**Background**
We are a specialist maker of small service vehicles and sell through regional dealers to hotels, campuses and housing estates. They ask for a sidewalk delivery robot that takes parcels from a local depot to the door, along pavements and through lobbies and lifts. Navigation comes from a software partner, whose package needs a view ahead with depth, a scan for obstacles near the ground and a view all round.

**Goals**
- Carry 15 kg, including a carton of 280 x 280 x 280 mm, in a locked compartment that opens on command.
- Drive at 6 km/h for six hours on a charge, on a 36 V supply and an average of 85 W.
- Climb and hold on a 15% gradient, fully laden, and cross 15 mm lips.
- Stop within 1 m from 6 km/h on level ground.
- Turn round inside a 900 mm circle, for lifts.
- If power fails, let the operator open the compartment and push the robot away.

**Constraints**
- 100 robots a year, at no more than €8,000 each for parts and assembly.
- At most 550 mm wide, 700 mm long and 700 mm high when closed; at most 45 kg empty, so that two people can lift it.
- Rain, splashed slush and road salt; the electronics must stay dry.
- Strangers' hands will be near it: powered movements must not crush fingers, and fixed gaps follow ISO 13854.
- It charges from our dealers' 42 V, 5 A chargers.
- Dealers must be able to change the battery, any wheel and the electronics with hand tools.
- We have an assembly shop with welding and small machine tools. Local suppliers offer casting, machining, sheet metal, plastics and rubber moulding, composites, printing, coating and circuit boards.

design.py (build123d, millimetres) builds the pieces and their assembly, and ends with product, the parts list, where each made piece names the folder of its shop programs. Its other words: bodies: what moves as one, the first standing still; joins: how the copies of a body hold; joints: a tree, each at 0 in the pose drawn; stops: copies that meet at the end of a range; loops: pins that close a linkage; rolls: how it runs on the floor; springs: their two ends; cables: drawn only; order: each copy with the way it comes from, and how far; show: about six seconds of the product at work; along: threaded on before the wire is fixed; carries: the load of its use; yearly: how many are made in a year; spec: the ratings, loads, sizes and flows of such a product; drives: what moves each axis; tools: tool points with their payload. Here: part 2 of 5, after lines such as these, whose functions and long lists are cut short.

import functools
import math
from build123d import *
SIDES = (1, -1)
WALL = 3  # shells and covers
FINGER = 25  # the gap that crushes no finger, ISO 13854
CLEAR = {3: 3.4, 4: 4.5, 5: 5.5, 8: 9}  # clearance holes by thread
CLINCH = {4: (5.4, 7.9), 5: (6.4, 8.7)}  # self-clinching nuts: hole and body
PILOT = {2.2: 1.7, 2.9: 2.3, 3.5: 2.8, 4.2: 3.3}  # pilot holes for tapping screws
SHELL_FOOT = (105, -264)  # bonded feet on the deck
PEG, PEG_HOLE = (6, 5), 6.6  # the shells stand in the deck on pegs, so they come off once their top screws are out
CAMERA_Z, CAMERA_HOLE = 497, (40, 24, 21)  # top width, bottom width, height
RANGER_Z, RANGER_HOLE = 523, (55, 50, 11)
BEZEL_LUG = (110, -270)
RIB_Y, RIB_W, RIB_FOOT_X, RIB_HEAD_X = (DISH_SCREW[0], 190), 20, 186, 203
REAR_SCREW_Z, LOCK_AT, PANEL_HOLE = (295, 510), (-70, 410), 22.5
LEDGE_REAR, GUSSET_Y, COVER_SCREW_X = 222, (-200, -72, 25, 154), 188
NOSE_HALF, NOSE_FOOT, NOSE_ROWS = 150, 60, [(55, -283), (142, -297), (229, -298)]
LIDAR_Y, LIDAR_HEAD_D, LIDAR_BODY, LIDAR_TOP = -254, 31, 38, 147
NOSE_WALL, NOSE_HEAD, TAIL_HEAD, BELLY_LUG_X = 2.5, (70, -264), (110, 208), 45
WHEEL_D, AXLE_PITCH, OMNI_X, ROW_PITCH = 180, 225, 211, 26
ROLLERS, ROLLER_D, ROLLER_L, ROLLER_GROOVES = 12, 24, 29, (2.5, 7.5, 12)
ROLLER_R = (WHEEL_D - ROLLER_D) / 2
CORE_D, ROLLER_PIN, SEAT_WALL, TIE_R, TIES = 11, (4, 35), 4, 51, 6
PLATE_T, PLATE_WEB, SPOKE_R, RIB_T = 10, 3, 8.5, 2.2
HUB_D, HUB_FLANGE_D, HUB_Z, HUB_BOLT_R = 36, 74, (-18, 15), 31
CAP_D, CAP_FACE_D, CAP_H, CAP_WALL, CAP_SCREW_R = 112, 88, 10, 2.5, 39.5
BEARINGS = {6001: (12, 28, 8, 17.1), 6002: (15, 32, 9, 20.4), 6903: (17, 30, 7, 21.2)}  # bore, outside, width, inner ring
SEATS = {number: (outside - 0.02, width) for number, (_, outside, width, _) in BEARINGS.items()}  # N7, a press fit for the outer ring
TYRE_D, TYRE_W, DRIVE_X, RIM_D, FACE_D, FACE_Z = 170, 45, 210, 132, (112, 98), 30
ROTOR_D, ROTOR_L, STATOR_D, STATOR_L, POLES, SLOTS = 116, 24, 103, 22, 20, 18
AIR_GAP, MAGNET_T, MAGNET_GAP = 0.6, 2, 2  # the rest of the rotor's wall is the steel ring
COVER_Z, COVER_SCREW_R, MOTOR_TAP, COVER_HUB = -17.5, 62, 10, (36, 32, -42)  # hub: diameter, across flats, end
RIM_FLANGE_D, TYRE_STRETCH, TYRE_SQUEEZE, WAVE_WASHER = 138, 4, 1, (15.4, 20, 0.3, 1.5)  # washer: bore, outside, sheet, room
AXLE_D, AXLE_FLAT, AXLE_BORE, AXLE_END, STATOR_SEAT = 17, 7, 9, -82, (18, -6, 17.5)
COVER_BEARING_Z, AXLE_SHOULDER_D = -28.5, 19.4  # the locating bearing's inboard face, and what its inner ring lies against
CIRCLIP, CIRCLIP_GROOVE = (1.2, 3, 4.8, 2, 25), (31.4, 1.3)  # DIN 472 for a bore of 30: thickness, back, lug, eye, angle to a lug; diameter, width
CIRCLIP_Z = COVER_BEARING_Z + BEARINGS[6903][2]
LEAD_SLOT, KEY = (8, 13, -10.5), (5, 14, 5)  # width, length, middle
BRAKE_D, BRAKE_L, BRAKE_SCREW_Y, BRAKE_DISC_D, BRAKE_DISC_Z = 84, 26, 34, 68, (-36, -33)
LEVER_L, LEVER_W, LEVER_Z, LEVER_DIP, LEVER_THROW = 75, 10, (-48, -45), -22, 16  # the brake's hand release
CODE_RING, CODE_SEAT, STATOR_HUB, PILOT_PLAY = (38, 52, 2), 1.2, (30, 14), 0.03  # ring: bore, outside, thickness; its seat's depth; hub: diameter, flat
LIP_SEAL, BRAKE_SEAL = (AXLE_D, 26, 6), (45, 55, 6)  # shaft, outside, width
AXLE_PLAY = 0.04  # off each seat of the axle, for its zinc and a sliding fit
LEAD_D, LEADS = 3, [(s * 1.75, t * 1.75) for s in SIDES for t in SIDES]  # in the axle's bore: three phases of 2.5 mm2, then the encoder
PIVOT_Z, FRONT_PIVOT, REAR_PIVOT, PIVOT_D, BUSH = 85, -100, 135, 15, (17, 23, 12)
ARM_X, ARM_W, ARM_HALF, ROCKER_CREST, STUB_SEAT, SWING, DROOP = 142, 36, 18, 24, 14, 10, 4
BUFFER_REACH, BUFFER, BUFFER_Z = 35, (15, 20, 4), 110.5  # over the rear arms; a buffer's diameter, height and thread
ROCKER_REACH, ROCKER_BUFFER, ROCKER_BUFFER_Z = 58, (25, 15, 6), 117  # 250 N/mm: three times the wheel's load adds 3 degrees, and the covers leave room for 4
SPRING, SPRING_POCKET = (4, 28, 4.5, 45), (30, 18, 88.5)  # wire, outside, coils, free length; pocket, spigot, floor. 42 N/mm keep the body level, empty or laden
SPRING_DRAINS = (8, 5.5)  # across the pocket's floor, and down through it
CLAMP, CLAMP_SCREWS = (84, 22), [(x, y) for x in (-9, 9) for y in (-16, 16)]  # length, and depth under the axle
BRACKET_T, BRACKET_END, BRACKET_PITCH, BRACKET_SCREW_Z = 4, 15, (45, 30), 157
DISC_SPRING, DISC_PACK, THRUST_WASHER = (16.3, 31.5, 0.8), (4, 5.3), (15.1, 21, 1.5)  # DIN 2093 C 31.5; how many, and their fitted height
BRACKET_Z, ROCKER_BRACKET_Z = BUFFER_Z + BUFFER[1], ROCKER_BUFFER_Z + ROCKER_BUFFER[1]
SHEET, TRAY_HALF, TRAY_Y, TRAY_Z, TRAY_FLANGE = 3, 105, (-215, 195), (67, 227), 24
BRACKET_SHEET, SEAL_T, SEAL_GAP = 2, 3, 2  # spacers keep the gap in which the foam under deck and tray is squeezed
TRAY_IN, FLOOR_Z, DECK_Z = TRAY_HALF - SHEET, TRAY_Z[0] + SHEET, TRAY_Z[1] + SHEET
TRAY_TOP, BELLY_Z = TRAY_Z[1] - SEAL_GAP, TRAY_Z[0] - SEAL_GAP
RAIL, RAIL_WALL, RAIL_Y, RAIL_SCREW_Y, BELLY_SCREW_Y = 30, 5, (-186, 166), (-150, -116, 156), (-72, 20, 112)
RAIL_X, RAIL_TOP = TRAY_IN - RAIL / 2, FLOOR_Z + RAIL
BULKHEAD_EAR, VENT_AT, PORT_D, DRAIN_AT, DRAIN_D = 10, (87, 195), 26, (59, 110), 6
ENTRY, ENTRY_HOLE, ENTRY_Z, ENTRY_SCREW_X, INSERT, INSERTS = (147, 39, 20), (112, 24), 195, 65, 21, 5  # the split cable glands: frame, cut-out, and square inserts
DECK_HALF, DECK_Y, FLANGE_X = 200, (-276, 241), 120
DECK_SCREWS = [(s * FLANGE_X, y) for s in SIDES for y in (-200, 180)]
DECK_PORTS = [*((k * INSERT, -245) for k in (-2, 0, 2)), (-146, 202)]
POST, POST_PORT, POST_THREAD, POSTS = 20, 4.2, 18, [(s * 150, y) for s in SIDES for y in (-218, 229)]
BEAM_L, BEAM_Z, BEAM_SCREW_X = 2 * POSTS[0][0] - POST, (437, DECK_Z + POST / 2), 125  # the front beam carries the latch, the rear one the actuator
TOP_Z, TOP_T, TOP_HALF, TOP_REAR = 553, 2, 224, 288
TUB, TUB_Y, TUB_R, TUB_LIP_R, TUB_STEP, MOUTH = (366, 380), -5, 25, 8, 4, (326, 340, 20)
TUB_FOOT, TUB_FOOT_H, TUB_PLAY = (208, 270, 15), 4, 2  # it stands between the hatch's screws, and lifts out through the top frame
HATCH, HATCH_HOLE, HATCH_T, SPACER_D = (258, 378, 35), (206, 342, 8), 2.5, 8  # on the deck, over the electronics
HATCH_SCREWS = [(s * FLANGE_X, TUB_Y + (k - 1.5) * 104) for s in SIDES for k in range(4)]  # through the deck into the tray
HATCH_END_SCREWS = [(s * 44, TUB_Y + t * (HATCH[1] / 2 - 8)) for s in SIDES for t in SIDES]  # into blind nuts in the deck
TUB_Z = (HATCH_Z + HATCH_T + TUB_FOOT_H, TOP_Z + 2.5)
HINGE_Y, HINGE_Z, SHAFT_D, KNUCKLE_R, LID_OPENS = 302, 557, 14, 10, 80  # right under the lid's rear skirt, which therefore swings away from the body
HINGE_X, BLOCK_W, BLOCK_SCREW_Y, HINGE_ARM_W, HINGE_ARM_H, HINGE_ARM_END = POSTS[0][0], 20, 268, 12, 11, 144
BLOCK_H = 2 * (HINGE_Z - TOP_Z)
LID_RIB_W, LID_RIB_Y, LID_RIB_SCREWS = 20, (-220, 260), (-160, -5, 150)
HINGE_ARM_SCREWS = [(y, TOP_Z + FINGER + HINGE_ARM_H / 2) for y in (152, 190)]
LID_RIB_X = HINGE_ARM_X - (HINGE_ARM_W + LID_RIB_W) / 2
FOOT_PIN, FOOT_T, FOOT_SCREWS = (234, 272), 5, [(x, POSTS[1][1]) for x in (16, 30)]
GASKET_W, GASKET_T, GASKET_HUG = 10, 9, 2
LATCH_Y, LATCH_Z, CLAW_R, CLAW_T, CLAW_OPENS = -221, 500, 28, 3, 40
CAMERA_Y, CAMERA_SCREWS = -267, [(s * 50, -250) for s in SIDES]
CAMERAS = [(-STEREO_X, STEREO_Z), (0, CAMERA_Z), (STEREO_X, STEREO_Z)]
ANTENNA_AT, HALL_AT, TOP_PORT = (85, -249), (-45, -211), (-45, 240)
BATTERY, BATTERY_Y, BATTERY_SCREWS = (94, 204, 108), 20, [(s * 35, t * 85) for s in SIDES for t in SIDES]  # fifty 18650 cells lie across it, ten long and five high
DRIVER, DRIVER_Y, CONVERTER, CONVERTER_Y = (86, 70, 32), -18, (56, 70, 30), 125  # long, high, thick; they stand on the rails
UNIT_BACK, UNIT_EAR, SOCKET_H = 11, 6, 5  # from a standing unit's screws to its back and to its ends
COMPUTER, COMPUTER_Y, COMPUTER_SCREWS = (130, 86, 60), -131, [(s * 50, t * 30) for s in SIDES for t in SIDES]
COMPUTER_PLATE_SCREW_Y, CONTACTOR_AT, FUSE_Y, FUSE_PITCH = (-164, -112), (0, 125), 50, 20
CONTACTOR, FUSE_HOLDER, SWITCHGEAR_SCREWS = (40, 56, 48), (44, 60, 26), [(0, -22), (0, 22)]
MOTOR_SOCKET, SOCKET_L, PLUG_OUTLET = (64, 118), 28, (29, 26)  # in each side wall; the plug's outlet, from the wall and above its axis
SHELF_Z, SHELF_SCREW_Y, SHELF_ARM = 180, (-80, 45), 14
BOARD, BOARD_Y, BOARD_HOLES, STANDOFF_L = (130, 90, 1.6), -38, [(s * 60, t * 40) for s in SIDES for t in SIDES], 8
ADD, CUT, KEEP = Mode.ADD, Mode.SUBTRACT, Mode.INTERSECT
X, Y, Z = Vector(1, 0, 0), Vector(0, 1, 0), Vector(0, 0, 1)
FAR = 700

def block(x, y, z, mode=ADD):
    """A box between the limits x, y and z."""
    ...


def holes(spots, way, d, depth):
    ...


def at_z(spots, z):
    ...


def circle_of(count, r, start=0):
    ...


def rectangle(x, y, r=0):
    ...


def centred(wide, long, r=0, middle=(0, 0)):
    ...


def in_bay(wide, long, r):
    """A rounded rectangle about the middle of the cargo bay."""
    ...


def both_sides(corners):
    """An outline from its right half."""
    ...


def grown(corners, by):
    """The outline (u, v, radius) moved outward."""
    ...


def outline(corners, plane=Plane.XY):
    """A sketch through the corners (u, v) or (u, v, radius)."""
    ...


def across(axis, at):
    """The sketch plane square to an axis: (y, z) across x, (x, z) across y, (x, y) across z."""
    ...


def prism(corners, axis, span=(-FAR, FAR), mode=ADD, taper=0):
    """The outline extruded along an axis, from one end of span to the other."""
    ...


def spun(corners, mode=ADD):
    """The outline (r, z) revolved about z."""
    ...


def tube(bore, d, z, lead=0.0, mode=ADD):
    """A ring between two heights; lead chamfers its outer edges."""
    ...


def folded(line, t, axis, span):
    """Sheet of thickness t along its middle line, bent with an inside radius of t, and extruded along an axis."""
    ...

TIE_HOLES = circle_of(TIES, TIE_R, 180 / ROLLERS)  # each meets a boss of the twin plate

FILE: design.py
def omni_blank():
    """Half a row of the carrier before it is cored out; it parts from its twin at z = 0."""
    pocket_r, pocket_half = ROLLER_R - ROLLER_D / 2 - 1.2, ROLLER_L / 2 + 0.4
    pocket = rectangle((pocket_r, WHEEL_D), (-pocket_half, pocket_half), 1.5)
    with BuildPart(mode=Mode.PRIVATE) as rib:
        prism(rectangle((HUB_D / 2 + 1, ROLLER_R - SPOKE_R + 3), (-RIB_T / 2, RIB_T / 2)), "z", (1, PLATE_T), taper=1)
        prism([(CAP_D / 2, PLATE_T), (ROLLER_R, PLATE_T), (ROLLER_R, 1)], "y", mode=CUT)
    with BuildPart(mode=Mode.PRIVATE) as rim:
        prism([(pocket_r - RIB_T, -pocket_half - 1), (pocket_r + 1, -pocket_half - 2), (pocket_r + 1, pocket_half + 2), (pocket_r - RIB_T, pocket_half + 1)], "z", (1, 6), taper=1)
    with BuildPart(mode=Mode.PRIVATE) as notch:
        prism(pocket, "z", (0, PLATE_T + 1), taper=-1)
    with BuildPart() as plate:
        bore = HUB_D / 2 + 0.1
        spun([(bore, 0), (ROLLER_R, 0), (ROLLER_R, PLATE_WEB), (bore + 3.2, PLATE_WEB), (bore + 3, PLATE_T), (bore + 0.15, PLATE_T)])
        spun([(ROLLER_R - SPOKE_R, 0), (ROLLER_R + SPOKE_R, 0), (ROLLER_R + SPOKE_R - 0.3, SPOKE_R, 6.5), (ROLLER_R - SPOKE_R + 0.3, SPOKE_R, 6.5)])
        with PolarLocations(0, ROLLERS):
            add(rib.part)
        with PolarLocations(0, ROLLERS, 180 / ROLLERS):
            add(rim.part)
            add(notch.part, mode=CUT)
        for spots, boss, hole in ((circle_of(4, HUB_BOLT_R, 45), 10, CLEAR[4]), (circle_of(3, CAP_SCREW_R) + circle_of(TIES, TIE_R, -180 / ROLLERS), 7, PILOT[2.9])):
            with Locations(spots):
                Cone(boss / 2, boss / 2 - 0.2, PLATE_T, align=(Align.CENTER, Align.CENTER, Align.MIN))
                Cone(hole / 2 - 0.05, hole / 2 + 0.05, PLATE_T, align=(Align.CENTER, Align.CENTER, Align.MIN), mode=CUT)
        with Locations(TIE_HOLES):
            Cone(1.6, 1.65, PLATE_WEB, align=(Align.CENTER, Align.CENTER, Align.MIN), mode=CUT)
    return plate.part


def make_omni_plate():
    """Cored spoke heads; their blind seats leave each roller pin 0.4 of end float."""
    lean, wall = math.radians(180 / ROLLERS), 2.4
    half = lambda r, thick: r * math.tan(lean) - (ROLLER_L / 2 + 0.4 + thick) / math.cos(lean)
    inner, seat, outer = ROLLER_R - SPOKE_R + wall, ROLLER_R - ROLLER_PIN[0] / 2, ROLLER_R + SPOKE_R - wall
    side = [(r, half(r, thick)) for r, thick in ((inner - 1, wall), (seat - 0.5, wall), (seat + 0.5, SEAT_WALL), (outer + 1, SEAT_WALL))]
    with BuildPart(mode=Mode.PRIVATE) as hollow:
        prism([(inner, 0), (outer, 0), (outer - 0.2, SPOKE_R - wall, 4), (inner + 0.2, SPOKE_R - wall, 4)], "y", (-8, 8))
        prism([(r, -v) for r, v in side] + side[::-1], "z", (0, SPOKE_R), KEEP, taper=1)
    with BuildPart() as plate:
        add(omni_blank())
        with PolarLocations(0, ROLLERS):
            add(hollow.part, mode=CUT)
        with PolarLocations(ROLLER_R, ROLLERS, 180 / ROLLERS):
            Cylinder(ROLLER_PIN[0] / 2, ROLLER_PIN[1] + 0.4, rotation=(90, 0, 0), mode=CUT)
    return plate.part


def make_roller_core():
    """Runs on the pin; its belly keys the tread."""
    r, end, bore = CORE_D / 2, ROLLER_L / 2, ROLLER_PIN[0] / 2 + 0.1
    with BuildPart() as core:
        spun([(bore + 0.15, -end), (r - 0.25, -end), (r, 0), (r - 0.25, end), (bore + 0.15, end), (bore, 0)])
    return core.part


def make_roller_tread():
    """A ribbed barrel whose outline is the wheel's own circle."""
    end = ROLLER_L / 2 - 0.3
    radius = lambda z: math.sqrt((WHEEL_D / 2) ** 2 - z * z) - ROLLER_R
    with BuildPart() as tread:
        with BuildSketch(Plane.XZ) as section:
            with BuildLine():
                ThreePointArc((radius(end), -end), (radius(0), 0), (radius(end), end))
                Polyline((radius(end), end), (0, end), (0, -end), (radius(end), -end))
            make_face()
            with Locations([(radius(z), s * z) for z in ROLLER_GROOVES for s in SIDES]):
                Rectangle(0.6, 0.6, rotation=45, mode=CUT)
        revolve(section.sketch, Axis.Z)
        add(make_roller_core(), mode=CUT)
        holes([(0, 0, -end)], Z, CORE_D - 2, 2 * end)
    return tread.part


def omni_hub_profile():
    """Outside and bore as (r, z)."""
    (low, high), r, flange = HUB_Z, HUB_D / 2, ROW_PITCH / 2 - PLATE_T
    seat, width = SEATS[6001]
    outside = [(r - 0.5, low), (r, low + 0.5), (r, -flange), (HUB_FLANGE_D / 2, -flange), (HUB_FLANGE_D / 2, flange), (r, flange), (r, high - 0.5), (r - 0.5, high)]
    bore = [(seat / 2 + 0.5, high), (seat / 2, high - 0.5), (seat / 2, high - width), (12, high - width), (12, low + width), (seat / 2, low + width), (seat / 2, low + 0.5), (seat / 2 + 0.5, low)]
    return outside, bore


def make_omni_hub():
    with BuildPart() as hub:
        spun(sum(omni_hub_profile(), []))
        holes(at_z(circle_of(8, HUB_BOLT_R), -10), Z, 4, 20)
    return hub.part


BEARING_SPACER, BEARING_SPACER_L = (12.2, 16, 0.3), HUB_Z[1] - HUB_Z[0] - 2 * BEARINGS[6001][2]


def make_bearing_spacer():
    """Between the inner rings."""
    with BuildPart() as spacer:
        tube(*BEARING_SPACER[:2], (0, BEARING_SPACER_L), BEARING_SPACER[2])
    return spacer.part


ARM_FACE = ARM_X + ARM_W / 2 - OMNI_X  # the arm's outer face on the stub axle
STUB_ENDS, STUB_COLLAR = (ARM_FACE - ARM_W - 15, HUB_Z[1] + 15), (ARM_FACE, HUB_Z[0])
STUB_RELIEFS = [(ARM_FACE - ARM_W - 0.5, ARM_FACE - ARM_W + 2.5), (HUB_Z[1] - 1, HUB_Z[1] + 2)]
STUB_PLAY = 0.03  # off seat and journal: g6 once they are plated, so the wheel slides on


def stub_profiles():
    """From each end to the collar, as (r, z)."""
    (low, high), (back, front), seat, journal = STUB_ENDS, STUB_COLLAR, (STUB_SEAT - STUB_PLAY) / 2, (BEARINGS[6001][0] - STUB_PLAY) / 2
    (_, start), (stop, _) = STUB_RELIEFS
    inner = [(3.8, low), (5, low + 1.2), (5, start), (seat - 0.5, start), (seat, start + 0.5), (seat, back), (9.75, back)]
    outer = [(3.8, high), (5, high - 1.2), (5, stop), (journal - 0.5, stop), (journal, stop - 0.5), (journal, front), (8, front), (8, front - 2), (9.75, front - 4)]
    return inner, outer


def make_stub_axle():
    """M10 at both ends."""
    inner, outer = stub_profiles()
    with BuildPart() as axle:
        spun([(0, STUB_ENDS[0]), *inner, *reversed(outer), (0, STUB_ENDS[1])])
        for relief in STUB_RELIEFS:
            tube(8, 11, relief, mode=CUT)
    return axle.part


def cap_blank():
    with BuildPart() as cap:
        spun([(0, 0), (CAP_D / 2, 0), (CAP_D / 2 - 0.2, 3, 2), (CAP_FACE_D / 2, CAP_H, 10), (0, CAP_H)])
    return cap.part


def make_hub_cap():
    spots = circle_of(3, CAP_SCREW_R)
    with BuildPart() as cap:
        add(cap_blank())
        with BuildPart(mode=CUT):
            spun([(0, 0), (CAP_D / 2 - CAP_WALL, 0), (CAP_D / 2 - CAP_WALL - 0.1, 1.4), (CAP_FACE_D / 2 - 0.7, CAP_H - CAP_WALL, 8), (0, CAP_H - CAP_WALL)])
            with Locations(spots):
                Cone(4.7, 5, CAP_H, align=(Align.CENTER, Align.CENTER, Align.MIN), mode=CUT)
            with Locations((0, 0, CAP_H - CAP_WALL - 1)):
                Cone(9.5, 8, 1.5, align=(Align.CENTER, Align.CENTER, Align.MIN))
        with Locations(at_z(spots, CAP_WALL)):
            Cone(2.9, 3.05, CAP_H - CAP_WALL, align=(Align.CENTER, Align.CENTER, Align.MIN), mode=CUT)
        holes(at_z(spots, 0), Z, 3.2, CAP_WALL)
    return cap.part


# ---------------------------------------------------------------- hub motors; z runs outward along the axle


def make_tyre():
    """Moulded 3% small and stretched on, it grips with twice the motor's peak torque. The cover's screws squeeze its foot between two flanges."""
    bore, shoulder = ((d - TYRE_STRETCH) / 2 for d in (RIM_D, RIM_FLANGE_D))
    with BuildPart() as tyre:
        with BuildSketch(Plane.XZ) as section:
            with BuildLine():
                ThreePointArc((RIM_D / 2, -TYRE_W / 2), (TYRE_D / 2, 0), (RIM_D / 2, TYRE_W / 2))
                Line((RIM_D / 2, TYRE_W / 2), (RIM_D / 2, -TYRE_W / 2))
            make_face()
            Rectangle(2 * shoulder, TYRE_W, mode=CUT)
            with Locations((bore, 0)):
                Rectangle(shoulder - bore, TYRE_SQUEEZE - 2 * COVER_Z, align=(Align.MIN, Align.CENTER))
        revolve(section.sketch, Axis.Z)
    return tyre.part


def motor_hub_profile():
    """Outside and bore as (r, z)."""
    rim, flange, side, (seat, width), floor = RIM_D / 2, RIM_FLANGE_D / 2, TYRE_W / 2, SEATS[6002], STATOR_SEAT[2]
    outside = [(rim - 0.5, COVER_Z), (rim, COVER_Z + 0.5), (rim, -COVER_Z), (flange, -COVER_Z), (flange, side - 0.5), (flange - 0.5, side),
               (FACE_D[0] / 2, side), (FACE_D[0] / 2 - 1, side + 3.5), (FACE_D[1] / 2, FACE_Z), (0, FACE_Z)]
    bore = [(0, floor + width + 1), (13, floor + width + 1), (13, floor + width), (seat / 2, floor + width), (seat / 2, floor + 0.5), (seat / 2 + 0.5, floor), (ROTOR_D / 2 - 3, floor), (ROTOR_D / 2 - 3, ROTOR_L / 2),
            (ROTOR_D / 2, ROTOR_L / 2), (ROTOR_D / 2, COVER_Z + 1), (ROTOR_D / 2 + 0.5, COVER_Z)]
    return outside, bore


def make_motor_hub():
    with BuildPart() as hub:
        spun(sum(motor_hub_profile(), []))
        holes(at_z(circle_of(6, COVER_SCREW_R), COVER_Z), Z, 4, MOTOR_TAP)
        holes(at_z(circle_of(6, COVER_SCREW_R), COVER_Z), Z, 3.3, MOTOR_TAP + 3)
    return hub.part


SEAL_GROOVE = (ROTOR_D / 2 - 1.6, COVER_Z + 1.2, COVER_Z + 4.2)  # radius of its floor, and its two sides
CIRCLIP_SIDES = (CIRCLIP_Z, CIRCLIP_Z + CIRCLIP_GROOVE[1])


def motor_cover_profile():
    """Outside and bore as (r, z)."""
    (hub, _, end), land, rim, side, spigot = COVER_HUB, BRAKE_SEAL[0] / 2, RIM_FLANGE_D / 2, -TYRE_W / 2, ROTOR_D / 2 - 0.03
    seat, floor, top, shoulder = SEATS[6903][0], COVER_Z - 0.5, COVER_Z + 5.4, COVER_BEARING_Z
    outside = [(hub / 2 - 0.5, end), (hub / 2, end + 0.5), (hub / 2, -30.5), (land - 1, -30.5), (land, -29), (land, side), (rim - 0.5, side), (rim, side + 0.5), (rim, COVER_Z), (spigot, COVER_Z), (spigot, top - 0.5), (spigot - 0.5, top)]
    ring, web = (CODE_RING[1] + PILOT_PLAY) / 2, floor + CODE_SEAT
    bore = [(53.5, top), (53.5, web), (ring + 0.3, web), (ring, web - 0.3), (ring, floor),
            (seat / 2 + 0.5, floor), (seat / 2, floor - 0.5), (seat / 2, shoulder), (13.8, shoulder), (13.8, shoulder - 1), (11, shoulder - 1), (11, end + LIP_SEAL[2]),
            (LIP_SEAL[1] / 2, end + LIP_SEAL[2]), (LIP_SEAL[1] / 2, end + 0.5), (LIP_SEAL[1] / 2 + 0.5, end)]
    return outside, bore


def make_motor_cover():
    """The bearing lies between a shoulder and a circlip, and a seat that is bored with the bearing's centres the code ring. Two flats on its hub drive the brake disc."""
    hub, flats, end = COVER_HUB
    with BuildPart() as cover:
        spun(sum(motor_cover_profile(), []))
        tube(2 * SEAL_GROOVE[0], RIM_D, SEAL_GROOVE[1:], mode=CUT)
        tube(0, CIRCLIP_GROOVE[0], CIRCLIP_SIDES, mode=CUT)
        for s in SIDES:
            block((s * flats / 2, s * hub), (-hub, hub), (end, BRAKE_DISC_Z[1] + 1.5), CUT)
        holes(at_z(circle_of(6, COVER_SCREW_R), -TYRE_W / 2), Z, CLEAR[4], 5)
    return cover.part


def motor_axle_profile():
    """The cover's bearing locates the wheel; the hub's bearing slides on its journal against a wave washer."""
    (_, start, bearing), width = STATOR_SEAT, BEARINGS[6002][2]
    r, seat, journal = ((d - AXLE_PLAY) / 2 for d in (AXLE_D, STATOR_SEAT[0], BEARINGS[6002][0]))
    stop, end, shoulder = bearing - WAVE_WASHER[3], bearing + width - 0.5, AXLE_SHOULDER_D / 2
    return [(r - 0.5, AXLE_END), (r, AXLE_END + 0.5), (r, CIRCLIP_Z), (shoulder, CIRCLIP_Z), (shoulder, COVER_Z - 0.5), (10.5, COVER_Z - 0.5), (10.5, start),
            (seat, start), (seat, stop - 0.3), (seat - 0.3, stop), (journal, stop), (journal, end - 0.5), (journal - 0.5, end)]


def axial_slot(wide, long, middle):
    return rectangle((-wide / 2, wide / 2), (middle - long / 2, middle + long / 2), wide / 2 - 0.01)


def make_motor_axle():
    """Hollow for the leads; their slot, the flat that bears on the rocker and the stator's keyway lie toward +y."""
    side = motor_axle_profile()
    with BuildPart() as axle:
        spun([(0, AXLE_END), *side, (0, side[-1][1])])
        holes([(0, 0, AXLE_END)], Z, AXLE_BORE, LEAD_SLOT[2] - AXLE_END)
        prism(axial_slot(*LEAD_SLOT), "y", (-AXLE_BORE / 4, 12), CUT)
        block((-10, 10), (AXLE_FLAT, 10), (AXLE_END, ARM_X + ARM_W / 2 - DRIVE_X), CUT)
        prism(axial_slot(*KEY), "y", (STATOR_SEAT[0] / 2 - 3, 12), CUT)
    return axle.part


def make_potting():
    """Shuts the axle's bore round the leads, and takes their pull."""
    with BuildPart() as potting:
        tube(0, AXLE_BORE - AXLE_PLAY, (-6, 6))
        holes(at_z(LEADS, -6), Z, LEAD_D + 0.1, 12)
    return potting.part


def make_key():
    """DIN 6885 A 5 x 5 x 14, where it lies in the axle."""
    with BuildPart() as key:
        prism(axial_slot(*KEY), "y", (STATOR_SEAT[0] / 2 - 3, STATOR_SEAT[0] / 2 + 2))
    return key.part


def make_stator():
    """Wound laminations on a steel spider. Three Hall sensors sit in its slots, three slots apart, and read the rotor's own magnets, so their phase needs no setting."""
    (bore, end, _), hub, flat = STATOR_SEAT, STATOR_HUB[0] / 2, STATOR_HUB[1]
    with BuildPart() as stator:
        spun([(bore / 2, end), (hub - 0.5, end), (hub, end + 0.5), (hub, -2), (28, -2), (28, -STATOR_L / 2), (34, -STATOR_L / 2), (34, STATOR_L / 2), (28, STATOR_L / 2), (28, 2), (hub, 2), (hub, 13), (bore / 2, 13)])
        block((flat, hub + 1), (-hub, hub), (end, -2), CUT)
        with PolarLocations(40.5, SLOTS):
            Box(15, 10, STATOR_L + 8)
        with BuildPart():
            tube(STATOR_D - 8, STATOR_D, (-STATOR_L / 2, STATOR_L / 2))
            with PolarLocations(STATOR_D / 2 - 2, SLOTS, 180 / SLOTS):
                Box(8, 2.5, STATOR_L, mode=CUT)
        with Locations((0, 0, -STATOR_L / 2)), PolarLocations(STATOR_D / 2 - 1.5, 3, 210, 180):
            Box(1.6, 4, 6)
        block((-KEY[0] / 2, KEY[0] / 2), (0, STATOR_SEAT[0] / 2 + 2.3), (-20, 20), CUT)
    return stator.part


def make_rotor():
    """Steel ring with twenty magnets."""
    bore = STATOR_D + 2 * AIR_GAP
    with BuildPart() as rotor:
        tube(bore, ROTOR_D - 0.05, (-ROTOR_L / 2, ROTOR_L / 2), 0.5)
        with PolarLocations(bore / 2, POLES):
            Box(2 * MAGNET_T, MAGNET_GAP, ROTOR_L, mode=CUT)
    return rotor.part


def make_ring(bore, d, z, lead=0.0):
    with BuildPart() as ring:
        tube(bore, d, z, lead)
    return ring.part


def make_wave_washer():
    """Bowed 2.5 high as sold; it stands on z = 0 and presses on the bearing's inner ring."""
    bore, d, t, room = WAVE_WASHER
    r, rise = d / 2 + 0.5, room - t + 0.35
    with BuildPart() as washer:
        with BuildSketch(Plane.XZ) as section:
            with BuildLine():
                ThreePointArc((-r, rise), (0, 0), (r, rise))
                Line((r, rise), (r, rise + t))
                ThreePointArc((r, rise + t), (0, t), (-r, rise + t))
                Line((-r, rise + t), (-r, rise))
            make_face()
        extrude(section.sketch, r, both=True)
        tube(bore, d, (-1, 2 * room), mode=KEEP)
    return washer.part


def make_circlip():
    """DIN 472 30 x 1.2, as it lies in its groove."""
    (t, back, lug, eye, angle), r = CIRCLIP, CIRCLIP_GROOVE[0] / 2
    with BuildPart() as circlip:
        with BuildSketch():
            Circle(r)
            with Locations((back / 4, 0)):
                Circle(r - 3 * back / 4, mode=CUT)
            Polygon((0, 0), *((r, s * r * math.tan(math.radians(angle))) for s in (-1, 1)), align=None, mode=CUT)
            with PolarLocations(r - lug / 2 - 0.1, 2, -angle, 4 * angle):
                Circle(lug / 2 - 0.1)
                Circle(eye / 2, mode=CUT)
        extrude(amount=t)
    return circlip.part


def make_lip_seal(shaft, d, wide):
    lip, r = shaft / 2, d / 2 + 0.04
    with BuildPart() as seal:
        spun([(lip, 3), (lip + 1.5, 0), (r, 0), (r, wide), (r - 1.2, wide), (r - 1.2, 1.5), (lip + 2, 1.5), (lip + 1.5, 4.5), (lip, 4.5)])
    return seal.part


def make_encoder_head():
    """The stator's hub centres it, and a flat clocks it. It only counts the code ring's steps, so that ring needs no clocking; its socket passes the Hall signals on."""
    hub, flat = STATOR_HUB
    with BuildPart() as head:
        tube(hub + PILOT_PLAY, 54, (-3.6, -2))
        block((flat + PILOT_PLAY / 2, hub / 2 + 1), (-7, 7), (-3.6, -2))
        block((-7, 7), (-26, -19), (-15, -3.6))
        block((-7, 0), (19, 26), (-9, -3.6))
    return head.part


BRAKE_BACK, BRAKE_CLOCK, LEVER_RING = ARM_X + ARM_W / 2 - DRIVE_X, LEVER_DIP + LEVER_THROW / 2, (BRAKE_D - 9, BRAKE_D - 4)
BRAKE_HOLES = circle_of(2, BRAKE_SCREW_Y, BRAKE_CLOCK) + circle_of(2, BRAKE_SCREW_Y, -BRAKE_CLOCK)  # a pair for each side of the robot


def make_brake():
    """A shut case round coil, springs, armature and disc. Its back sits on the axle in sealant, and its shaft seal runs on the motor's cover."""
    front, (low, high), (_, seal, wide) = BRAKE_BACK + BRAKE_L, BRAKE_DISC_Z, BRAKE_SEAL
    track = (LEVER_Z[0] - 0.1, LEVER_Z[1] + 0.1)
    with BuildPart() as brake:
        tube(AXLE_D, BRAKE_D, (BRAKE_BACK, front), 0.6)
        tube(0, COVER_HUB[0] + 2, (COVER_HUB[2] - 1, front), mode=CUT)
        tube(0, BRAKE_DISC_D + 2, (low - 0.2, high + 0.2), mode=CUT)
        tube(0, seal - 6, (front - wide - 1, front), mode=CUT)
        tube(0, seal, (front - wide, front), mode=CUT)
        tube(LEVER_RING[0] - 0.1, LEVER_RING[1] + 0.1, track, mode=CUT)
        side = [tuple(Vector(r, LEVER_W / 2).rotate(Axis.Z, LEVER_THROW / 2))[:2] for r in (LEVER_RING[0] / 2 + 1.5, BRAKE_D)]
        prism(side + [(u, -v) for u, v in reversed(side)], "z", track, CUT)
        holes(at_z(BRAKE_HOLES, BRAKE_BACK), Z, 5, 11)
    return brake.part


def make_brake_lever():
    """It lies hidden behind wheel and chassis side, and is reached from underneath. Pulled down, its ring lifts the armature on ball ramps and stays in a detent, so a dead robot rolls.

    Before the brake lets go, the ring opens a switch in the case that breaks the contactor's coil, so the robot can't drive until both levers are back.
    """
    with BuildPart() as lever:
        tube(*LEVER_RING, LEVER_Z)
        prism([(LEVER_RING[0] / 2 + 1, -LEVER_W / 2), (LEVER_L, -LEVER_W / 2, 4), (LEVER_L, LEVER_W / 2, 4), (LEVER_RING[0] / 2 + 1, LEVER_W / 2)], "z", LEVER_Z)
    return lever.part


def make_brake_disc():
    with BuildPart() as disc:
        tube(0, BRAKE_DISC_D, BRAKE_DISC_Z)
        with BuildPart(mode=CUT):
            tube(0, COVER_HUB[0] + 0.1, BRAKE_DISC_Z)
            block((-COVER_HUB[1] / 2 - 0.04, COVER_HUB[1] / 2 + 0.04), (-30, 30), BRAKE_DISC_Z, KEEP)
    return disc.part


# ---------------------------------------------------------------- suspension; arms lie in x y about their pivot


STUB_LIFT = WHEEL_D / 2 - PIVOT_Z


def stub_end(u):
    """The two corners that round an arm off about its stub axle."""
    end = u + math.copysign(16, u)
    return [(end, STUB_LIFT - 16, 15), (end, STUB_LIFT + 16, 15)]


def make_rocker():
    """Carries the front omni wheel, and the drive wheel, whose axle is clamped under its tail. Its two slopes meet the buffers flat."""
    front, drive, lean = -AXLE_PITCH - FRONT_PIVOT, -FRONT_PIVOT, math.radians(SWING)
    heel, end = drive - CLAMP[0] / 2 - 2, drive + 26
    foot, crest = ((ROCKER_BUFFER_Z - PIVOT_Z - v * math.cos(lean)) / math.sin(lean) for v in (ARM_HALF, ROCKER_CREST))
    slopes = [(-foot, ARM_HALF, 30), (-crest, ROCKER_CREST, 10), (crest, ROCKER_CREST, 10), (foot, ARM_HALF, 30)]
    with BuildPart() as rocker:
        prism([*stub_end(front), *slopes, (end, ARM_HALF, 4), (end, AXLE_FLAT, 1), (heel, AXLE_FLAT, 7.5), (heel, -ARM_HALF, 10), (-heel, -ARM_HALF, 100)], "z", (-ARM_W / 2, ARM_W / 2))
        with BuildSketch():
            with Locations((front + 38, 2)):
                SlotOverall(44, 19)
            with Locations((-36, 3)):
                SlotOverall(42, 27)
            with Locations((31, 4)):
                SlotOverall(32, 25)
            with Locations((front, STUB_LIFT)):
                Circle(STUB_SEAT / 2)
            Circle(BUSH[0] / 2)
        extrude(amount=ARM_W, both=True, mode=CUT)
        holes([(drive + y, AXLE_FLAT, x) for x, y in CLAMP_SCREWS], Y, 8, ARM_HALF)
    return rocker.part


def make_rear_arm():
    """The pad on its nose stops its droop while the spring still presses. Water and grit leave the spring's pocket to both sides and downward."""
    reach, (pocket, spigot, floor) = AXLE_PITCH - REAR_PIVOT, SPRING_POCKET
    nose, lean = -BUFFER_REACH - 10, math.radians(DROOP)
    pad = (BUFFER_Z - PIVOT_Z) * math.cos(lean) - (BUFFER_REACH + BUFFER[0] / 2) * math.sin(lean)
    with BuildPart() as arm:
        prism([*stub_end(reach), (BUFFER_REACH + 22, ARM_HALF, 100), (nose + 34, ARM_HALF, 20), (nose + 22, pad, 5), (nose, pad, 1), (nose, 0, 6), (-14, -ARM_HALF, 25), (BUFFER_REACH + 10, -ARM_HALF, 80)], "z", (-ARM_W / 2, ARM_W / 2))
        holes([(0, 0, -ARM_W)], Z, BUSH[0], 2 * ARM_W)
        holes([(reach, STUB_LIFT, -ARM_W)], Z, STUB_SEAT, 2 * ARM_W)
        with BuildSketch(Plane((BUFFER_REACH, floor - PIVOT_Z, 0), z_dir=Y)):
            Circle(pocket / 2)
            Circle(spigot / 2, mode=CUT)
        extrude(amount=ARM_HALF, mode=CUT)
        holes([(BUFFER_REACH, floor - PIVOT_Z, -ARM_W)], Z, SPRING_DRAINS[0], 2 * ARM_W)
        holes([(BUFFER_REACH + s * (pocket + spigot) / 4, floor - PIVOT_Z, 0) for s in SIDES], -Y, SPRING_DRAINS[1], 2 * ARM_HALF)
    return arm.part


def make_axle_clamp():
    """Lies in x y about the motor's axle, and carries the brake. With its four screws and the plug out, the whole motor drops out of the robot."""
    half, deep, top = CLAMP[0] / 2, CLAMP[1], AXLE_FLAT - 1
    with BuildPart() as clamp:
        prism([(-half, top, 8), (half, top, 8), (half, -10, 5), (26, -deep, 5), (-26, -deep, 5), (-half, -10, 5)], "z", (-ARM_W / 2, ARM_W / 2))
        with BuildSketch():
            with Locations((0, 10)):
                SlotCenterToCenter(20, AXLE_D, rotation=90)
            with Locations([(s * BRAKE_SCREW_Y, 0) for s in SIDES]):
                Circle(CLEAR[5] / 2)
        extrude(amount=ARM_W, both=True, mode=CUT)
        holes([(y, top, x) for x, y in CLAMP_SCREWS], -Y, CLEAR[8], top + deep)
    return clamp.part


PIVOT_SHOULDER, PIVOT_JOURNAL = ARM_X + ARM_W / 2 + 1, ARM_X - ARM_W / 2 - 4
PIVOT_END, PIVOT_RELIEF = PIVOT_SHOULDER + 13.5, (PIVOT_SHOULDER, PIVOT_SHOULDER + 2)


def pivot_journal():
    """From the shaft's end inward, as (r, z): M8, the shoulder that its nut is tightened on, and the journal."""
    run = PIVOT_D / 2 - 0.025
    return [(3, PIVOT_END), (4, PIVOT_END - 1), (4, PIVOT_SHOULDER), (run - 0.5, PIVOT_SHOULDER), (run, PIVOT_SHOULDER - 0.5), (run, PIVOT_JOURNAL), (PIVOT_D / 2, PIVOT_JOURNAL - 1)]


def make_pivot_shaft():
    """Bright bar right across the chassis, along z."""
    half = [(0, PIVOT_END), *pivot_journal()]
    with BuildPart() as shaft:
        spun(half + [(r, -z) for r, z in reversed(half)])
        for s in SIDES:
            tube(6.4, 9, [s * z for z in PIVOT_RELIEF], mode=CUT)
    return shaft.part


THRUST_X = ARM_X - ARM_W / 2 - 1 - THRUST_WASHER[2]  # where the disc springs press on the arm's washer
PIVOT_SPACER, SPACER_SEAL, SPACER_L = (PIVOT_D + 0.25, 24, 0.5), 2.75, THRUST_X - DISC_PACK[1] - THRUST_WASHER[2] - TRAY_HALF
SPACER_MOUTH = SPACER_SEAL - (PIVOT_SPACER[0] - PIVOT_D) / 2


def make_pivot_spacer():
    """Its mouth is a triangular groove for a 2 mm O-ring, filled to 82%. The disc springs squeeze the ring by 19% against both the shaft and the tray's wall."""
    bore = PIVOT_SPACER[0] / 2
    with BuildPart() as spacer:
        tube(*PIVOT_SPACER[:2], (0, SPACER_L), PIVOT_SPACER[2])
        spun([(0, 0), (bore + SPACER_MOUTH, 0), (bore, SPACER_MOUTH), (0, SPACER_MOUTH)], CUT)
    return spacer.part


def make_disc_springs():
    """Face to face, 7.4 high when free. They press the bushes' flanges with 600 N, and so damp the arm with 1.4 N m of friction. Drawn as one."""
    (bore, d, t), (count, high) = DISC_SPRING, DISC_PACK
    step = high / count
    with BuildPart() as pack:
        for k in range(count):
            low, top = (d / 2, bore / 2) if k % 2 else (bore / 2, d / 2)
            land, z = math.copysign(0.5, top - low), k * step
            spun([(low, z), (low + land, z), (top, z + step - t), (top, z + step), (top - land, z + step), (low, z + t)])
    return pack.part


def make_spring():
    wire, outside, _, _ = SPRING
    with BuildPart() as spring:
        tube(outside - 2 * wire, outside, (0, BRACKET_Z - SPRING_POCKET[2]))
    return spring.part


def stop_angle(reach, thread, under, pitch):
    """On the tray's wall over a pivot, for two buffers; its origin lies on the wall, level with its underside."""
    t, screw, half = BRACKET_T, BRACKET_SCREW_Z - under, reach + BRACKET_END
    folded([(t / 2, screw + 11), (t / 2, t / 2), (ARM_X + 16 - TRAY_HALF, t / 2)], t, "y", (-half, half))
    holes([(0, k * pitch, screw) for k in (-1, 0, 1)], X, CLEAR[5], t)
    holes([(ARM_X - TRAY_HALF, s * reach, 0) for s in SIDES], Z, thread, t)


def make_rocker_bracket():
    with BuildPart() as bracket:
        stop_angle(ROCKER_REACH, ROCKER_BUFFER[2], ROCKER_BRACKET_Z, BRACKET_PITCH[0])
    return bracket.part


def make_stop_bracket():
    with BuildPart() as bracket:
        stop_angle(BUFFER_REACH, BUFFER[2], BRACKET_Z, BRACKET_PITCH[1])
    return bracket.part


# ---------------------------------------------------------------- frame


def on_walls(spots, x=TRAY_HALF):
    """Each (y, z) on both side walls."""
    return [(s * x, y, z) for s in SIDES for y, z in spots]


def moved(spots, by):
    return [(u + by[0], v + by[1]) for u, v in spots]


PIVOTS = [(FRONT_PIVOT, PIVOT_Z), (REAR_PIVOT, PIVOT_Z)]
BRACKET_HOLES = [(y + k * pitch, BRACKET_SCREW_Z) for (y, _), pitch in zip(PIVOTS, BRACKET_PITCH) for k in (-1, 0, 1)]
UNIT_SCREW_Y = [*COMPUTER_PLATE_SCREW_Y, *(y + s * (size[0] / 2 + UNIT_EAR) for size, y in ((DRIVER, DRIVER_Y), (CONVERTER, CONVERTER_Y)) for s in SIDES)]
UNIT_HOLES, SHELF_SCREWS = ([(s * RAIL_X, y) for s in SIDES for y in row] for row in (UNIT_SCREW_Y, SHELF_SCREW_Y))
RAIL_HOLES = [(s * RAIL_X, y) for s in SIDES for y in RAIL_SCREW_Y]
BELLY_HOLES = [(s * RAIL_X, y) for s in SIDES for y in BELLY_SCREW_Y]
PAD_HOLES = [(s * BELLY_LUG_X, y) for y in (TRAY_Y[0] + 14, TRAY_Y[1] - 14) for s in SIDES]
COMPUTER_HOLES, BATTERY_HOLES = moved(COMPUTER_SCREWS, (0, COMPUTER_Y)), moved(BATTERY_SCREWS, (0, BATTERY_Y))
COVER_HOLES = [(s * COVER_SCREW_X, y) for s in SIDES for y in GUSSET_Y]
END_HOLES = [(s * x, y) for x, y in (NOSE_HEAD, TAIL_HEAD) for s in SIDES]
PEG_HOLES = [(s * x, y) for x, y in (SHELL_FOOT, *((RIB_FOOT_X, y) for y in RIB_Y)) for s in SIDES]
BEAM_HOLES = [(s * BEAM_SCREW_X, POSTS[1][1]) for s in SIDES]
LUG_HOLES = [(s * x, y) for x, y in (*((RIB_HEAD_X, y) for y in RIB_Y), BEZEL_LUG) for s in SIDES]
BLOCK_HOLES = [(s * HINGE_X, BLOCK_SCREW_Y) for s in SIDES]
CONTACTOR_HOLES, FUSE_HOLES = moved(SWITCHGEAR_SCREWS, CONTACTOR_AT), [(v, FUSE_Y + u) for u, v in SWITCHGEAR_SCREWS]
ENTRY_SCREWS = [(s * ENTRY_SCREW_X, 0) for s in SIDES]
LIDAR_BRACKET_HOLES = [(s * 14, LIDAR_TOP + 20) for s in SIDES]
LIDAR_HOLES = [(s * 14, LIDAR_Y + s * 14) for s in SIDES]
SHELF_HOLES = moved(BOARD_HOLES, (0, BOARD_Y))

PANEL_HOLES = [(s * LID_RIB_X, y) for s in SIDES for y in LID_RIB_SCREWS]
CAMERA_HOLES = [(x + s * 8, z) for x, z in (*CAMERAS, (0, RANGER_Z)) for s in SIDES]


BELLY_OPENING = rectangle((-BATTERY[0] / 2 - 2, BATTERY[0] / 2 + 2), (BATTERY_Y - BATTERY[1] / 2 - 2, BATTERY_Y + BATTERY[1] / 2 + 2), 6)
BELLY_EDGE = rectangle((-RAIL_X - 10, RAIL_X + 10), (BATTERY_Y - BATTERY[1] / 2 - 15, BATTERY_Y + BATTERY[1] / 2 + 15), 8)


def make_tray():
    """With its welded bulkheads, the deck and two covers it is the sealed box of battery and electronics."""
    x, low, high = TRAY_HALF - SHEET / 2, TRAY_Z[0] + SHEET / 2, TRAY_TOP - SHEET / 2
    with BuildPart() as tray:
        folded([(-TRAY_HALF - TRAY_FLANGE, high), (-x, high), (-x, low), (x, low), (x, high), (TRAY_HALF + TRAY_FLANGE, high)], SHEET, "y", (TRAY_Y[0] + SHEET, TRAY_Y[1] - SHEET))
        prism(BELLY_OPENING, "z", (0, PIVOT_Z), CUT)
        for spots, d in ((RAIL_HOLES + BELLY_HOLES, CLEAR[5]), (PAD_HOLES, CLINCH[4][0])):
            holes(at_z(spots, TRAY_Z[0]), Z, d, SHEET)
        for spots, d in ((PIVOTS, PIVOT_D + 0.5), (BRACKET_HOLES, CLINCH[5][0]), ([MOTOR_SOCKET], PANEL_HOLE)):
            holes([(-TRAY_HALF, y, z) for y, z in spots], X, d, 2 * TRAY_HALF)
        holes(at_z(DECK_SCREWS + HATCH_SCREWS, TRAY_TOP), -Z, CLINCH[4][0], SHEET)
    return tray.part


def make_rail():
    """Square tube 30 x 30 x 5 in each corner of the tray; it carries the pivot shafts, which line it up before it is screwed down. The electrical units are screwed to its top."""
    section = rectangle((-RAIL / 2, RAIL / 2), (-RAIL / 2, RAIL / 2), RAIL_WALL + 1)
    with BuildPart() as rail:
        prism(section, "y", RAIL_Y)
        prism(grown(section, -RAIL_WALL), "y", RAIL_Y, CUT)
        holes([(-RAIL, y, 0) for y, _ in PIVOTS], X, PIVOT_D + 0.03, 2 * RAIL)
        holes([(0, y, 0) for y, _ in PIVOTS], Z, 5, RAIL)
        holes([(0, y, 0) for y in RAIL_SCREW_Y + BELLY_SCREW_Y], -Z, 5, RAIL)
        holes([(0, y, 0) for y in (*UNIT_SCREW_Y, *SHELF_SCREW_Y)], Z, 4, RAIL)
    return rail.part


def end_wall(y):
    """A plate that is welded watertight all round the tray's end."""
    ear = TRAY_HALF + BULKHEAD_EAR
    prism(both_sides([(TRAY_HALF, TRAY_Z[0], 2 * SHEET), (TRAY_HALF, TRAY_TOP - 2 * BULKHEAD_EAR, 3), (ear, TRAY_TOP - BULKHEAD_EAR, 3), (ear, TRAY_TOP, 1)]), "y", (y, y + SHEET))
    prism(centred(*ENTRY_HOLE, 2, (0, ENTRY_Z)), "y", mode=CUT)
    holes([(x, y, ENTRY_Z) for x, _ in ENTRY_SCREWS], Y, CLINCH[5][0], SHEET)


def make_bulkhead():
    with BuildPart() as bulkhead:
        end_wall(TRAY_Y[0])
        holes([(x, TRAY_Y[0], z) for x, z in LIDAR_BRACKET_HOLES], Y, CLINCH[4][0], SHEET)
    return bulkhead.part


def make_rear_bulkhead():
    with BuildPart() as bulkhead:
        end_wall(TRAY_Y[1] - SHEET)
        for spots, d in ((CONTACTOR_HOLES, CLEAR[4]), ([VENT_AT], 12.3)):
            holes([(x, TRAY_Y[1], z) for x, z in spots], -Y, d, SHEET)
    return bulkhead.part


def make_deck_gasket():
    """Closed-cell foam on the tray's flanges and on the edges of both bulkheads."""
    (front, rear), half = TRAY_Y, TRAY_HALF + TRAY_FLANGE
    with BuildPart() as gasket:
        prism(rectangle((-half, half), (front - 4, rear + 4), 8), "z", (0, SEAL_T))
        prism(rectangle((-TRAY_HALF, TRAY_HALF), (front + 7, rear - 7), 3), "z", mode=CUT)
        holes(at_z(DECK_SCREWS + HATCH_SCREWS, 0), Z, SPACER_D, SEAL_T)
    return gasket.part


def make_belly_gasket():
    """Closed-cell foam; it seals round the screws' spacers too."""
    with BuildPart() as gasket:
        prism(BELLY_EDGE, "z", (0, SEAL_T))
        prism(centred(2 * RAIL_X - RAIL, BATTERY[1] + 6, 7, (0, BATTERY_Y)), "z", mode=CUT)
        holes(at_z(BELLY_HOLES, 0), Z, 10, SEAL_T)
    return gasket.part


def make_belly_cover():
    """The battery stands on it and comes out with it. It is the lowest place of the sealed box, and has its drain valve."""
    with BuildPart() as cover:
        prism(BELLY_EDGE, "z", (0, SHEET))
        holes(at_z(BELLY_HOLES + BATTERY_HOLES, 0), Z, CLEAR[5], SHEET)
        holes([(*DRAIN_AT, 0)], Z, DRAIN_D, SHEET)
    return cover.part


def make_shelf():
    """Carries control board and fuses over the battery. Only its four arms reach out to the rails, so the sockets of drivers and converters lie open."""
    half, end, fuses = BOARD[0] / 2, RAIL_X + SHELF_ARM / 2, FUSE_HOLDER[1] / 2 + 3
    (y0, y1), (y2, y3) = ((y - SHELF_ARM / 2, y + SHELF_ARM / 2) for y in SHELF_SCREW_Y)
    edge = [(end, y0), (end, y1), (half, y1), (half, y2), (end, y2), (end, y3), (fuses, y3), (fuses, FUSE_Y + FUSE_HOLDER[0] / 2)]
    with BuildPart() as shelf:
        prism(both_sides([(*corner, 3) for corner in edge]), "z", (0, SHEET))
        prism(centred(BOARD[0] - 36, BOARD[1] - 26, 10, (0, BOARD_Y)), "z", mode=CUT)
        holes(at_z(SHELF_SCREWS + FUSE_HOLES, 0), Z, CLEAR[4], SHEET)
        holes(at_z(SHELF_HOLES, 0), Z, 4.2, SHEET)
    return shelf.part


def make_computer_plate():
    """Lies across the rails and leads the computer's heat into them; it lifts out with the computer."""
    with BuildPart() as plate:
        prism(centred(2 * RAIL_X + 18, COMPUTER[1], 5, (0, COMPUTER_Y)), "z", (0, SHEET))
        holes(at_z(COMPUTER_HOLES, 0) + [(s * RAIL_X, y, 0) for s in SIDES for y in COMPUTER_PLATE_SCREW_Y], Z, CLEAR[4], SHEET)
        holes([(s * RAIL_X, FRONT_PIVOT, 0) for s in SIDES], Z, 7, SHEET)
    return plate.part


def make_control_board():
    wide, long, thick = BOARD
    with BuildPart() as board:
        prism(rectangle((-wide / 2, wide / 2), (-long / 2, long / 2), 3), "z", (0, thick))
        holes(at_z(BOARD_HOLES, 0), Z, 3.2, thick)
    return board.part


def make_lidar_bracket():
    with BuildPart() as bracket:
        folded([(LIDAR_Y - 20, LIDAR_TOP + 1), (TRAY_Y[0] - 1, LIDAR_TOP + 1), (TRAY_Y[0] - 1, LIDAR_TOP + 28)], BRACKET_SHEET, "x", (-22, 22))
        holes([(x, TRAY_Y[0], z) for x, z in LIDAR_BRACKET_HOLES], -Y, CLEAR[4], BRACKET_SHEET)
        holes(at_z(LIDAR_HOLES, LIDAR_TOP), Z, CLEAR[3], BRACKET_SHEET)
    return bracket.part


def make_deck():
    front, rear = DECK_Y
    with BuildPart() as deck:
        prism(both_sides([(NOSE_HALF, front, 20), (DECK_HALF, front + 36, 20), (DECK_HALF, rear, 16)]), "z", (0, SHEET))
        prism(in_bay(*HATCH_HOLE), "z", mode=CUT)
        for spots, d in ((DECK_SCREWS + HATCH_SCREWS + BEAM_HOLES, CLEAR[4]), (COVER_HOLES + END_HOLES, 3.9), (POSTS, CLEAR[5]), (PEG_HOLES, PEG_HOLE), (DECK_PORTS, PORT_D), (HATCH_END_SCREWS, CLINCH[4][0])):
            holes(at_z(spots, 0), Z, d, SHEET)
    return deck.part


POST_L = TOP_Z - TOP_T - DECK_Z


def post_section():
    """Slotted profile 20 x 20, slot 6."""
    half = POST / 2
    side = [(half, -half + 1), (half, -3), (half - 1.8, -3), (half - 1.8, -5.5), (half - 3.3, -5.5), (3.6, -2.5)]
    side += [(u, -v) for u, v in reversed(side)]
    return [(u * c - v * s, u * s + v * c) for c, s in ((1, 0), (0, 1), (-1, 0), (0, -1)) for u, v in side]


def slotted_bar(long):
    """A length of the profile, tapped M5 at both ends."""
    prism(post_section(), "z", (0, long))
    holes([(0, 0, 0)], Z, POST_PORT, long)
    holes([(0, 0, 0), (0, 0, long - POST_THREAD)], Z, 5, POST_THREAD)


def make_post():
    """The front pair's cross holes take the screws of the latch's beam."""
    with BuildPart() as post:
        slotted_bar(POST_L)
        holes([(-POST, 0, BEAM_Z[0] - DECK_Z)], X, CLEAR[5], 2 * POST)
    return post.part


def make_cross_beam():
    with BuildPart() as beam:
        slotted_bar(BEAM_L)
    return beam.part


MOUTH_EDGE, TUB_RIM = in_bay(*MOUTH), in_bay(*TUB, TUB_R + 14)


def make_top_frame():
    """Roofs the rooms round the bay, and carries gasket, hinge and cameras."""
    with BuildPart() as frame:
        prism([*both_sides([(168, -286, 4), (168, -252, 4), (TOP_HALF, -252, 8), (TOP_HALF, TOP_REAR, 6), (16, TOP_REAR, 2), (16, FOOT_PIN[0] - 4, 6)]), (0, -326, 600)], "z", (0, TOP_T))
        prism(grown(TUB_RIM, TUB_PLAY), "z", mode=CUT)
        prism(rectangle((-17, 17), (LATCH_Y - 6, LATCH_Y + 5), 2), "z", mode=CUT)
        for spots, d in ((POSTS, CLEAR[5]), (LUG_HOLES, 3.9), (BLOCK_HOLES + CAMERA_SCREWS, CLEAR[4]), ([ANTENNA_AT], 9), ([TOP_PORT], 12), ([(HALL_AT[0] - 16, HALL_AT[1])], 6)):
            holes(at_z(spots, 0), Z, d, TOP_T)
    return frame.part


@functools.cache
def tub_body(inset=0):
    """A step half way up stiffens its walls, and its foot the floor."""
    (floor, top), waist, draft = TUB_Z, sum(TUB_Z) / 2, math.tan(math.radians(1))
    levels = [(top - inset, 0), (waist + 6, 0), (waist - 6, TUB_STEP), (floor + inset, TUB_STEP)]
    with BuildPart() as tub:
        loft([outline(grown(TUB_RIM, -inset - step - (top - z) * draft), across("z", z)) for z, step in levels], ruled=True)
        fillet(tub.edges().group_by(Axis.Z)[0], TUB_R - inset)
        fillet(tub.edges().group_by(Axis.Z)[-1], TUB_LIP_R - inset)
        prism(grown(in_bay(*TUB_FOOT), -inset / 4), "z", (floor + inset - TUB_FOOT_H, floor + inset), taper=-60)
        fillet(tub.edges().group_by(Axis.Z)[0], TUB_LIP_R - inset)
    return tub.part


def make_tub():
    """The cargo bay, 39 litres: rotomoulded shut, then its mouth is routed out. Its floor has no joint, so what is spilt stays in it; it lifts out by its lip to be emptied and washed."""
    with BuildPart() as tub:
        add(tub_body())
        add(tub_body(WALL), mode=CUT)
        prism(MOUTH_EDGE, "z", (TOP_Z - 20, FAR), CUT)
    return tub.part


def make_hatch():
    """The lid of the sealed box, under the tub, on twelve spacers. Fuses, board, computer, drivers and converters come straight up through it, and all their screws face up."""
    with BuildPart() as hatch:
        prism(in_bay(*HATCH), "z", (0, HATCH_T))
        holes(at_z(HATCH_SCREWS + HATCH_END_SCREWS, 0), Z, CLEAR[4], HATCH_T)
    return hatch.part


def make_hatch_gasket():
    """Closed-cell foam. The spacers let it be squeezed by a third; it grips each of them, and seals round it too."""
    with BuildPart() as gasket:
        prism(in_bay(*HATCH), "z", (0, SEAL_T))
        prism(in_bay(2 * FLANGE_X - 18, HATCH_HOLE[1] + 4, 17), "z", mode=CUT)
        holes(at_z(HATCH_SCREWS + HATCH_END_SCREWS, 0), Z, SPACER_D - 0.3, SEAL_T)
    return gasket.part


def make_gasket():
    """One lies on the top frame and seals the lid; one lies under it and hugs the tub. Semi-closed-cell EPDM foam, 3 kPa at a third; no closed-cell grade is soft enough.

    The lid squeezes it with 43 N, or 13 N m: weight and actuator give 10, and the claw's ramp the rest.
    """
    with BuildPart() as gasket:
        prism(grown(TUB_RIM, GASKET_W - GASKET_HUG), "z", (0, GASKET_T))
        prism(grown(TUB_RIM, -GASKET_HUG), "z", mode=CUT)
    return gasket.part


def make_camera_bracket():
    under = TOP_Z - TOP_T
    with BuildPart() as bracket:
        folded([(CAMERA_Y + 1, CAMERA_Z - 12), (CAMERA_Y + 1, under - 1), (CAMERA_SCREWS[0][1] + 8, under - 1)], BRACKET_SHEET, "x", (-66, 66))
        holes([(x, CAMERA_Y, z) for x, z in CAMERA_HOLES], Y, CLEAR[3], BRACKET_SHEET)
        holes(at_z(CAMERA_SCREWS, under), -Z, CLINCH[4][0], BRACKET_SHEET)
    return bracket.part


# ---------------------------------------------------------------- lid mechanism; hinge pieces lie in x y about the shaft


def make_hinge_block():
    """Lies low on the top frame over a rear post; its knuckle stands behind the frame's edge."""
    post, screw, half = POSTS[1][1] - HINGE_Y, BLOCK_SCREW_Y - HINGE_Y, BLOCK_H / 2
    with BuildPart() as hinge:
        with BuildSketch() as shape:
            Rectangle(POST / 2 - post, BLOCK_H, align=(Align.MAX, Align.CENTER))
            Circle(KNUCKLE_R)
            fillet(shape.vertices().group_by(Axis.X)[1], 4.5)
            fillet(shape.vertices().group_by(Axis.X)[0], 1)
            Circle(SHAFT_D / 2 + 1, mode=CUT)
        extrude(amount=BLOCK_W / 2, both=True)
        holes([(post, -half, 0)], Y, CLEAR[5], BLOCK_H)
        holes([(screw, -half, 0)], Y, 4, BLOCK_H)
    return hinge.part


def make_hinge_arm():
    """It rises behind the top frame's edge, runs forward a finger's gap above the frame, and is screwed to the side of the lid's rib."""
    r, end, under = KNUCKLE_R, HINGE_ARM_END - HINGE_Y, TOP_Z + FINGER - HINGE_Z
    top = under + HINGE_ARM_H
    with BuildPart() as arm:
        prism([(end, under, 2), (-r, under, 5), (-r, 0), (1.5, 0), (1.5, top - 5, 6), (-35, top, 40), (end, top, 2)], "z", (-HINGE_ARM_W / 2, HINGE_ARM_W / 2))
        Cylinder(r, HINGE_ARM_W)
        Cylinder(SHAFT_D / 2, HINGE_ARM_W, mode=CUT)
        holes([(-r, 0, 0)], X, 4, 2 * r)
        holes([(y - HINGE_Y, z - HINGE_Z, -HINGE_ARM_W) for y, z in HINGE_ARM_SCREWS], Z, CLEAR[4], 2 * HINGE_ARM_W)
    return arm.part
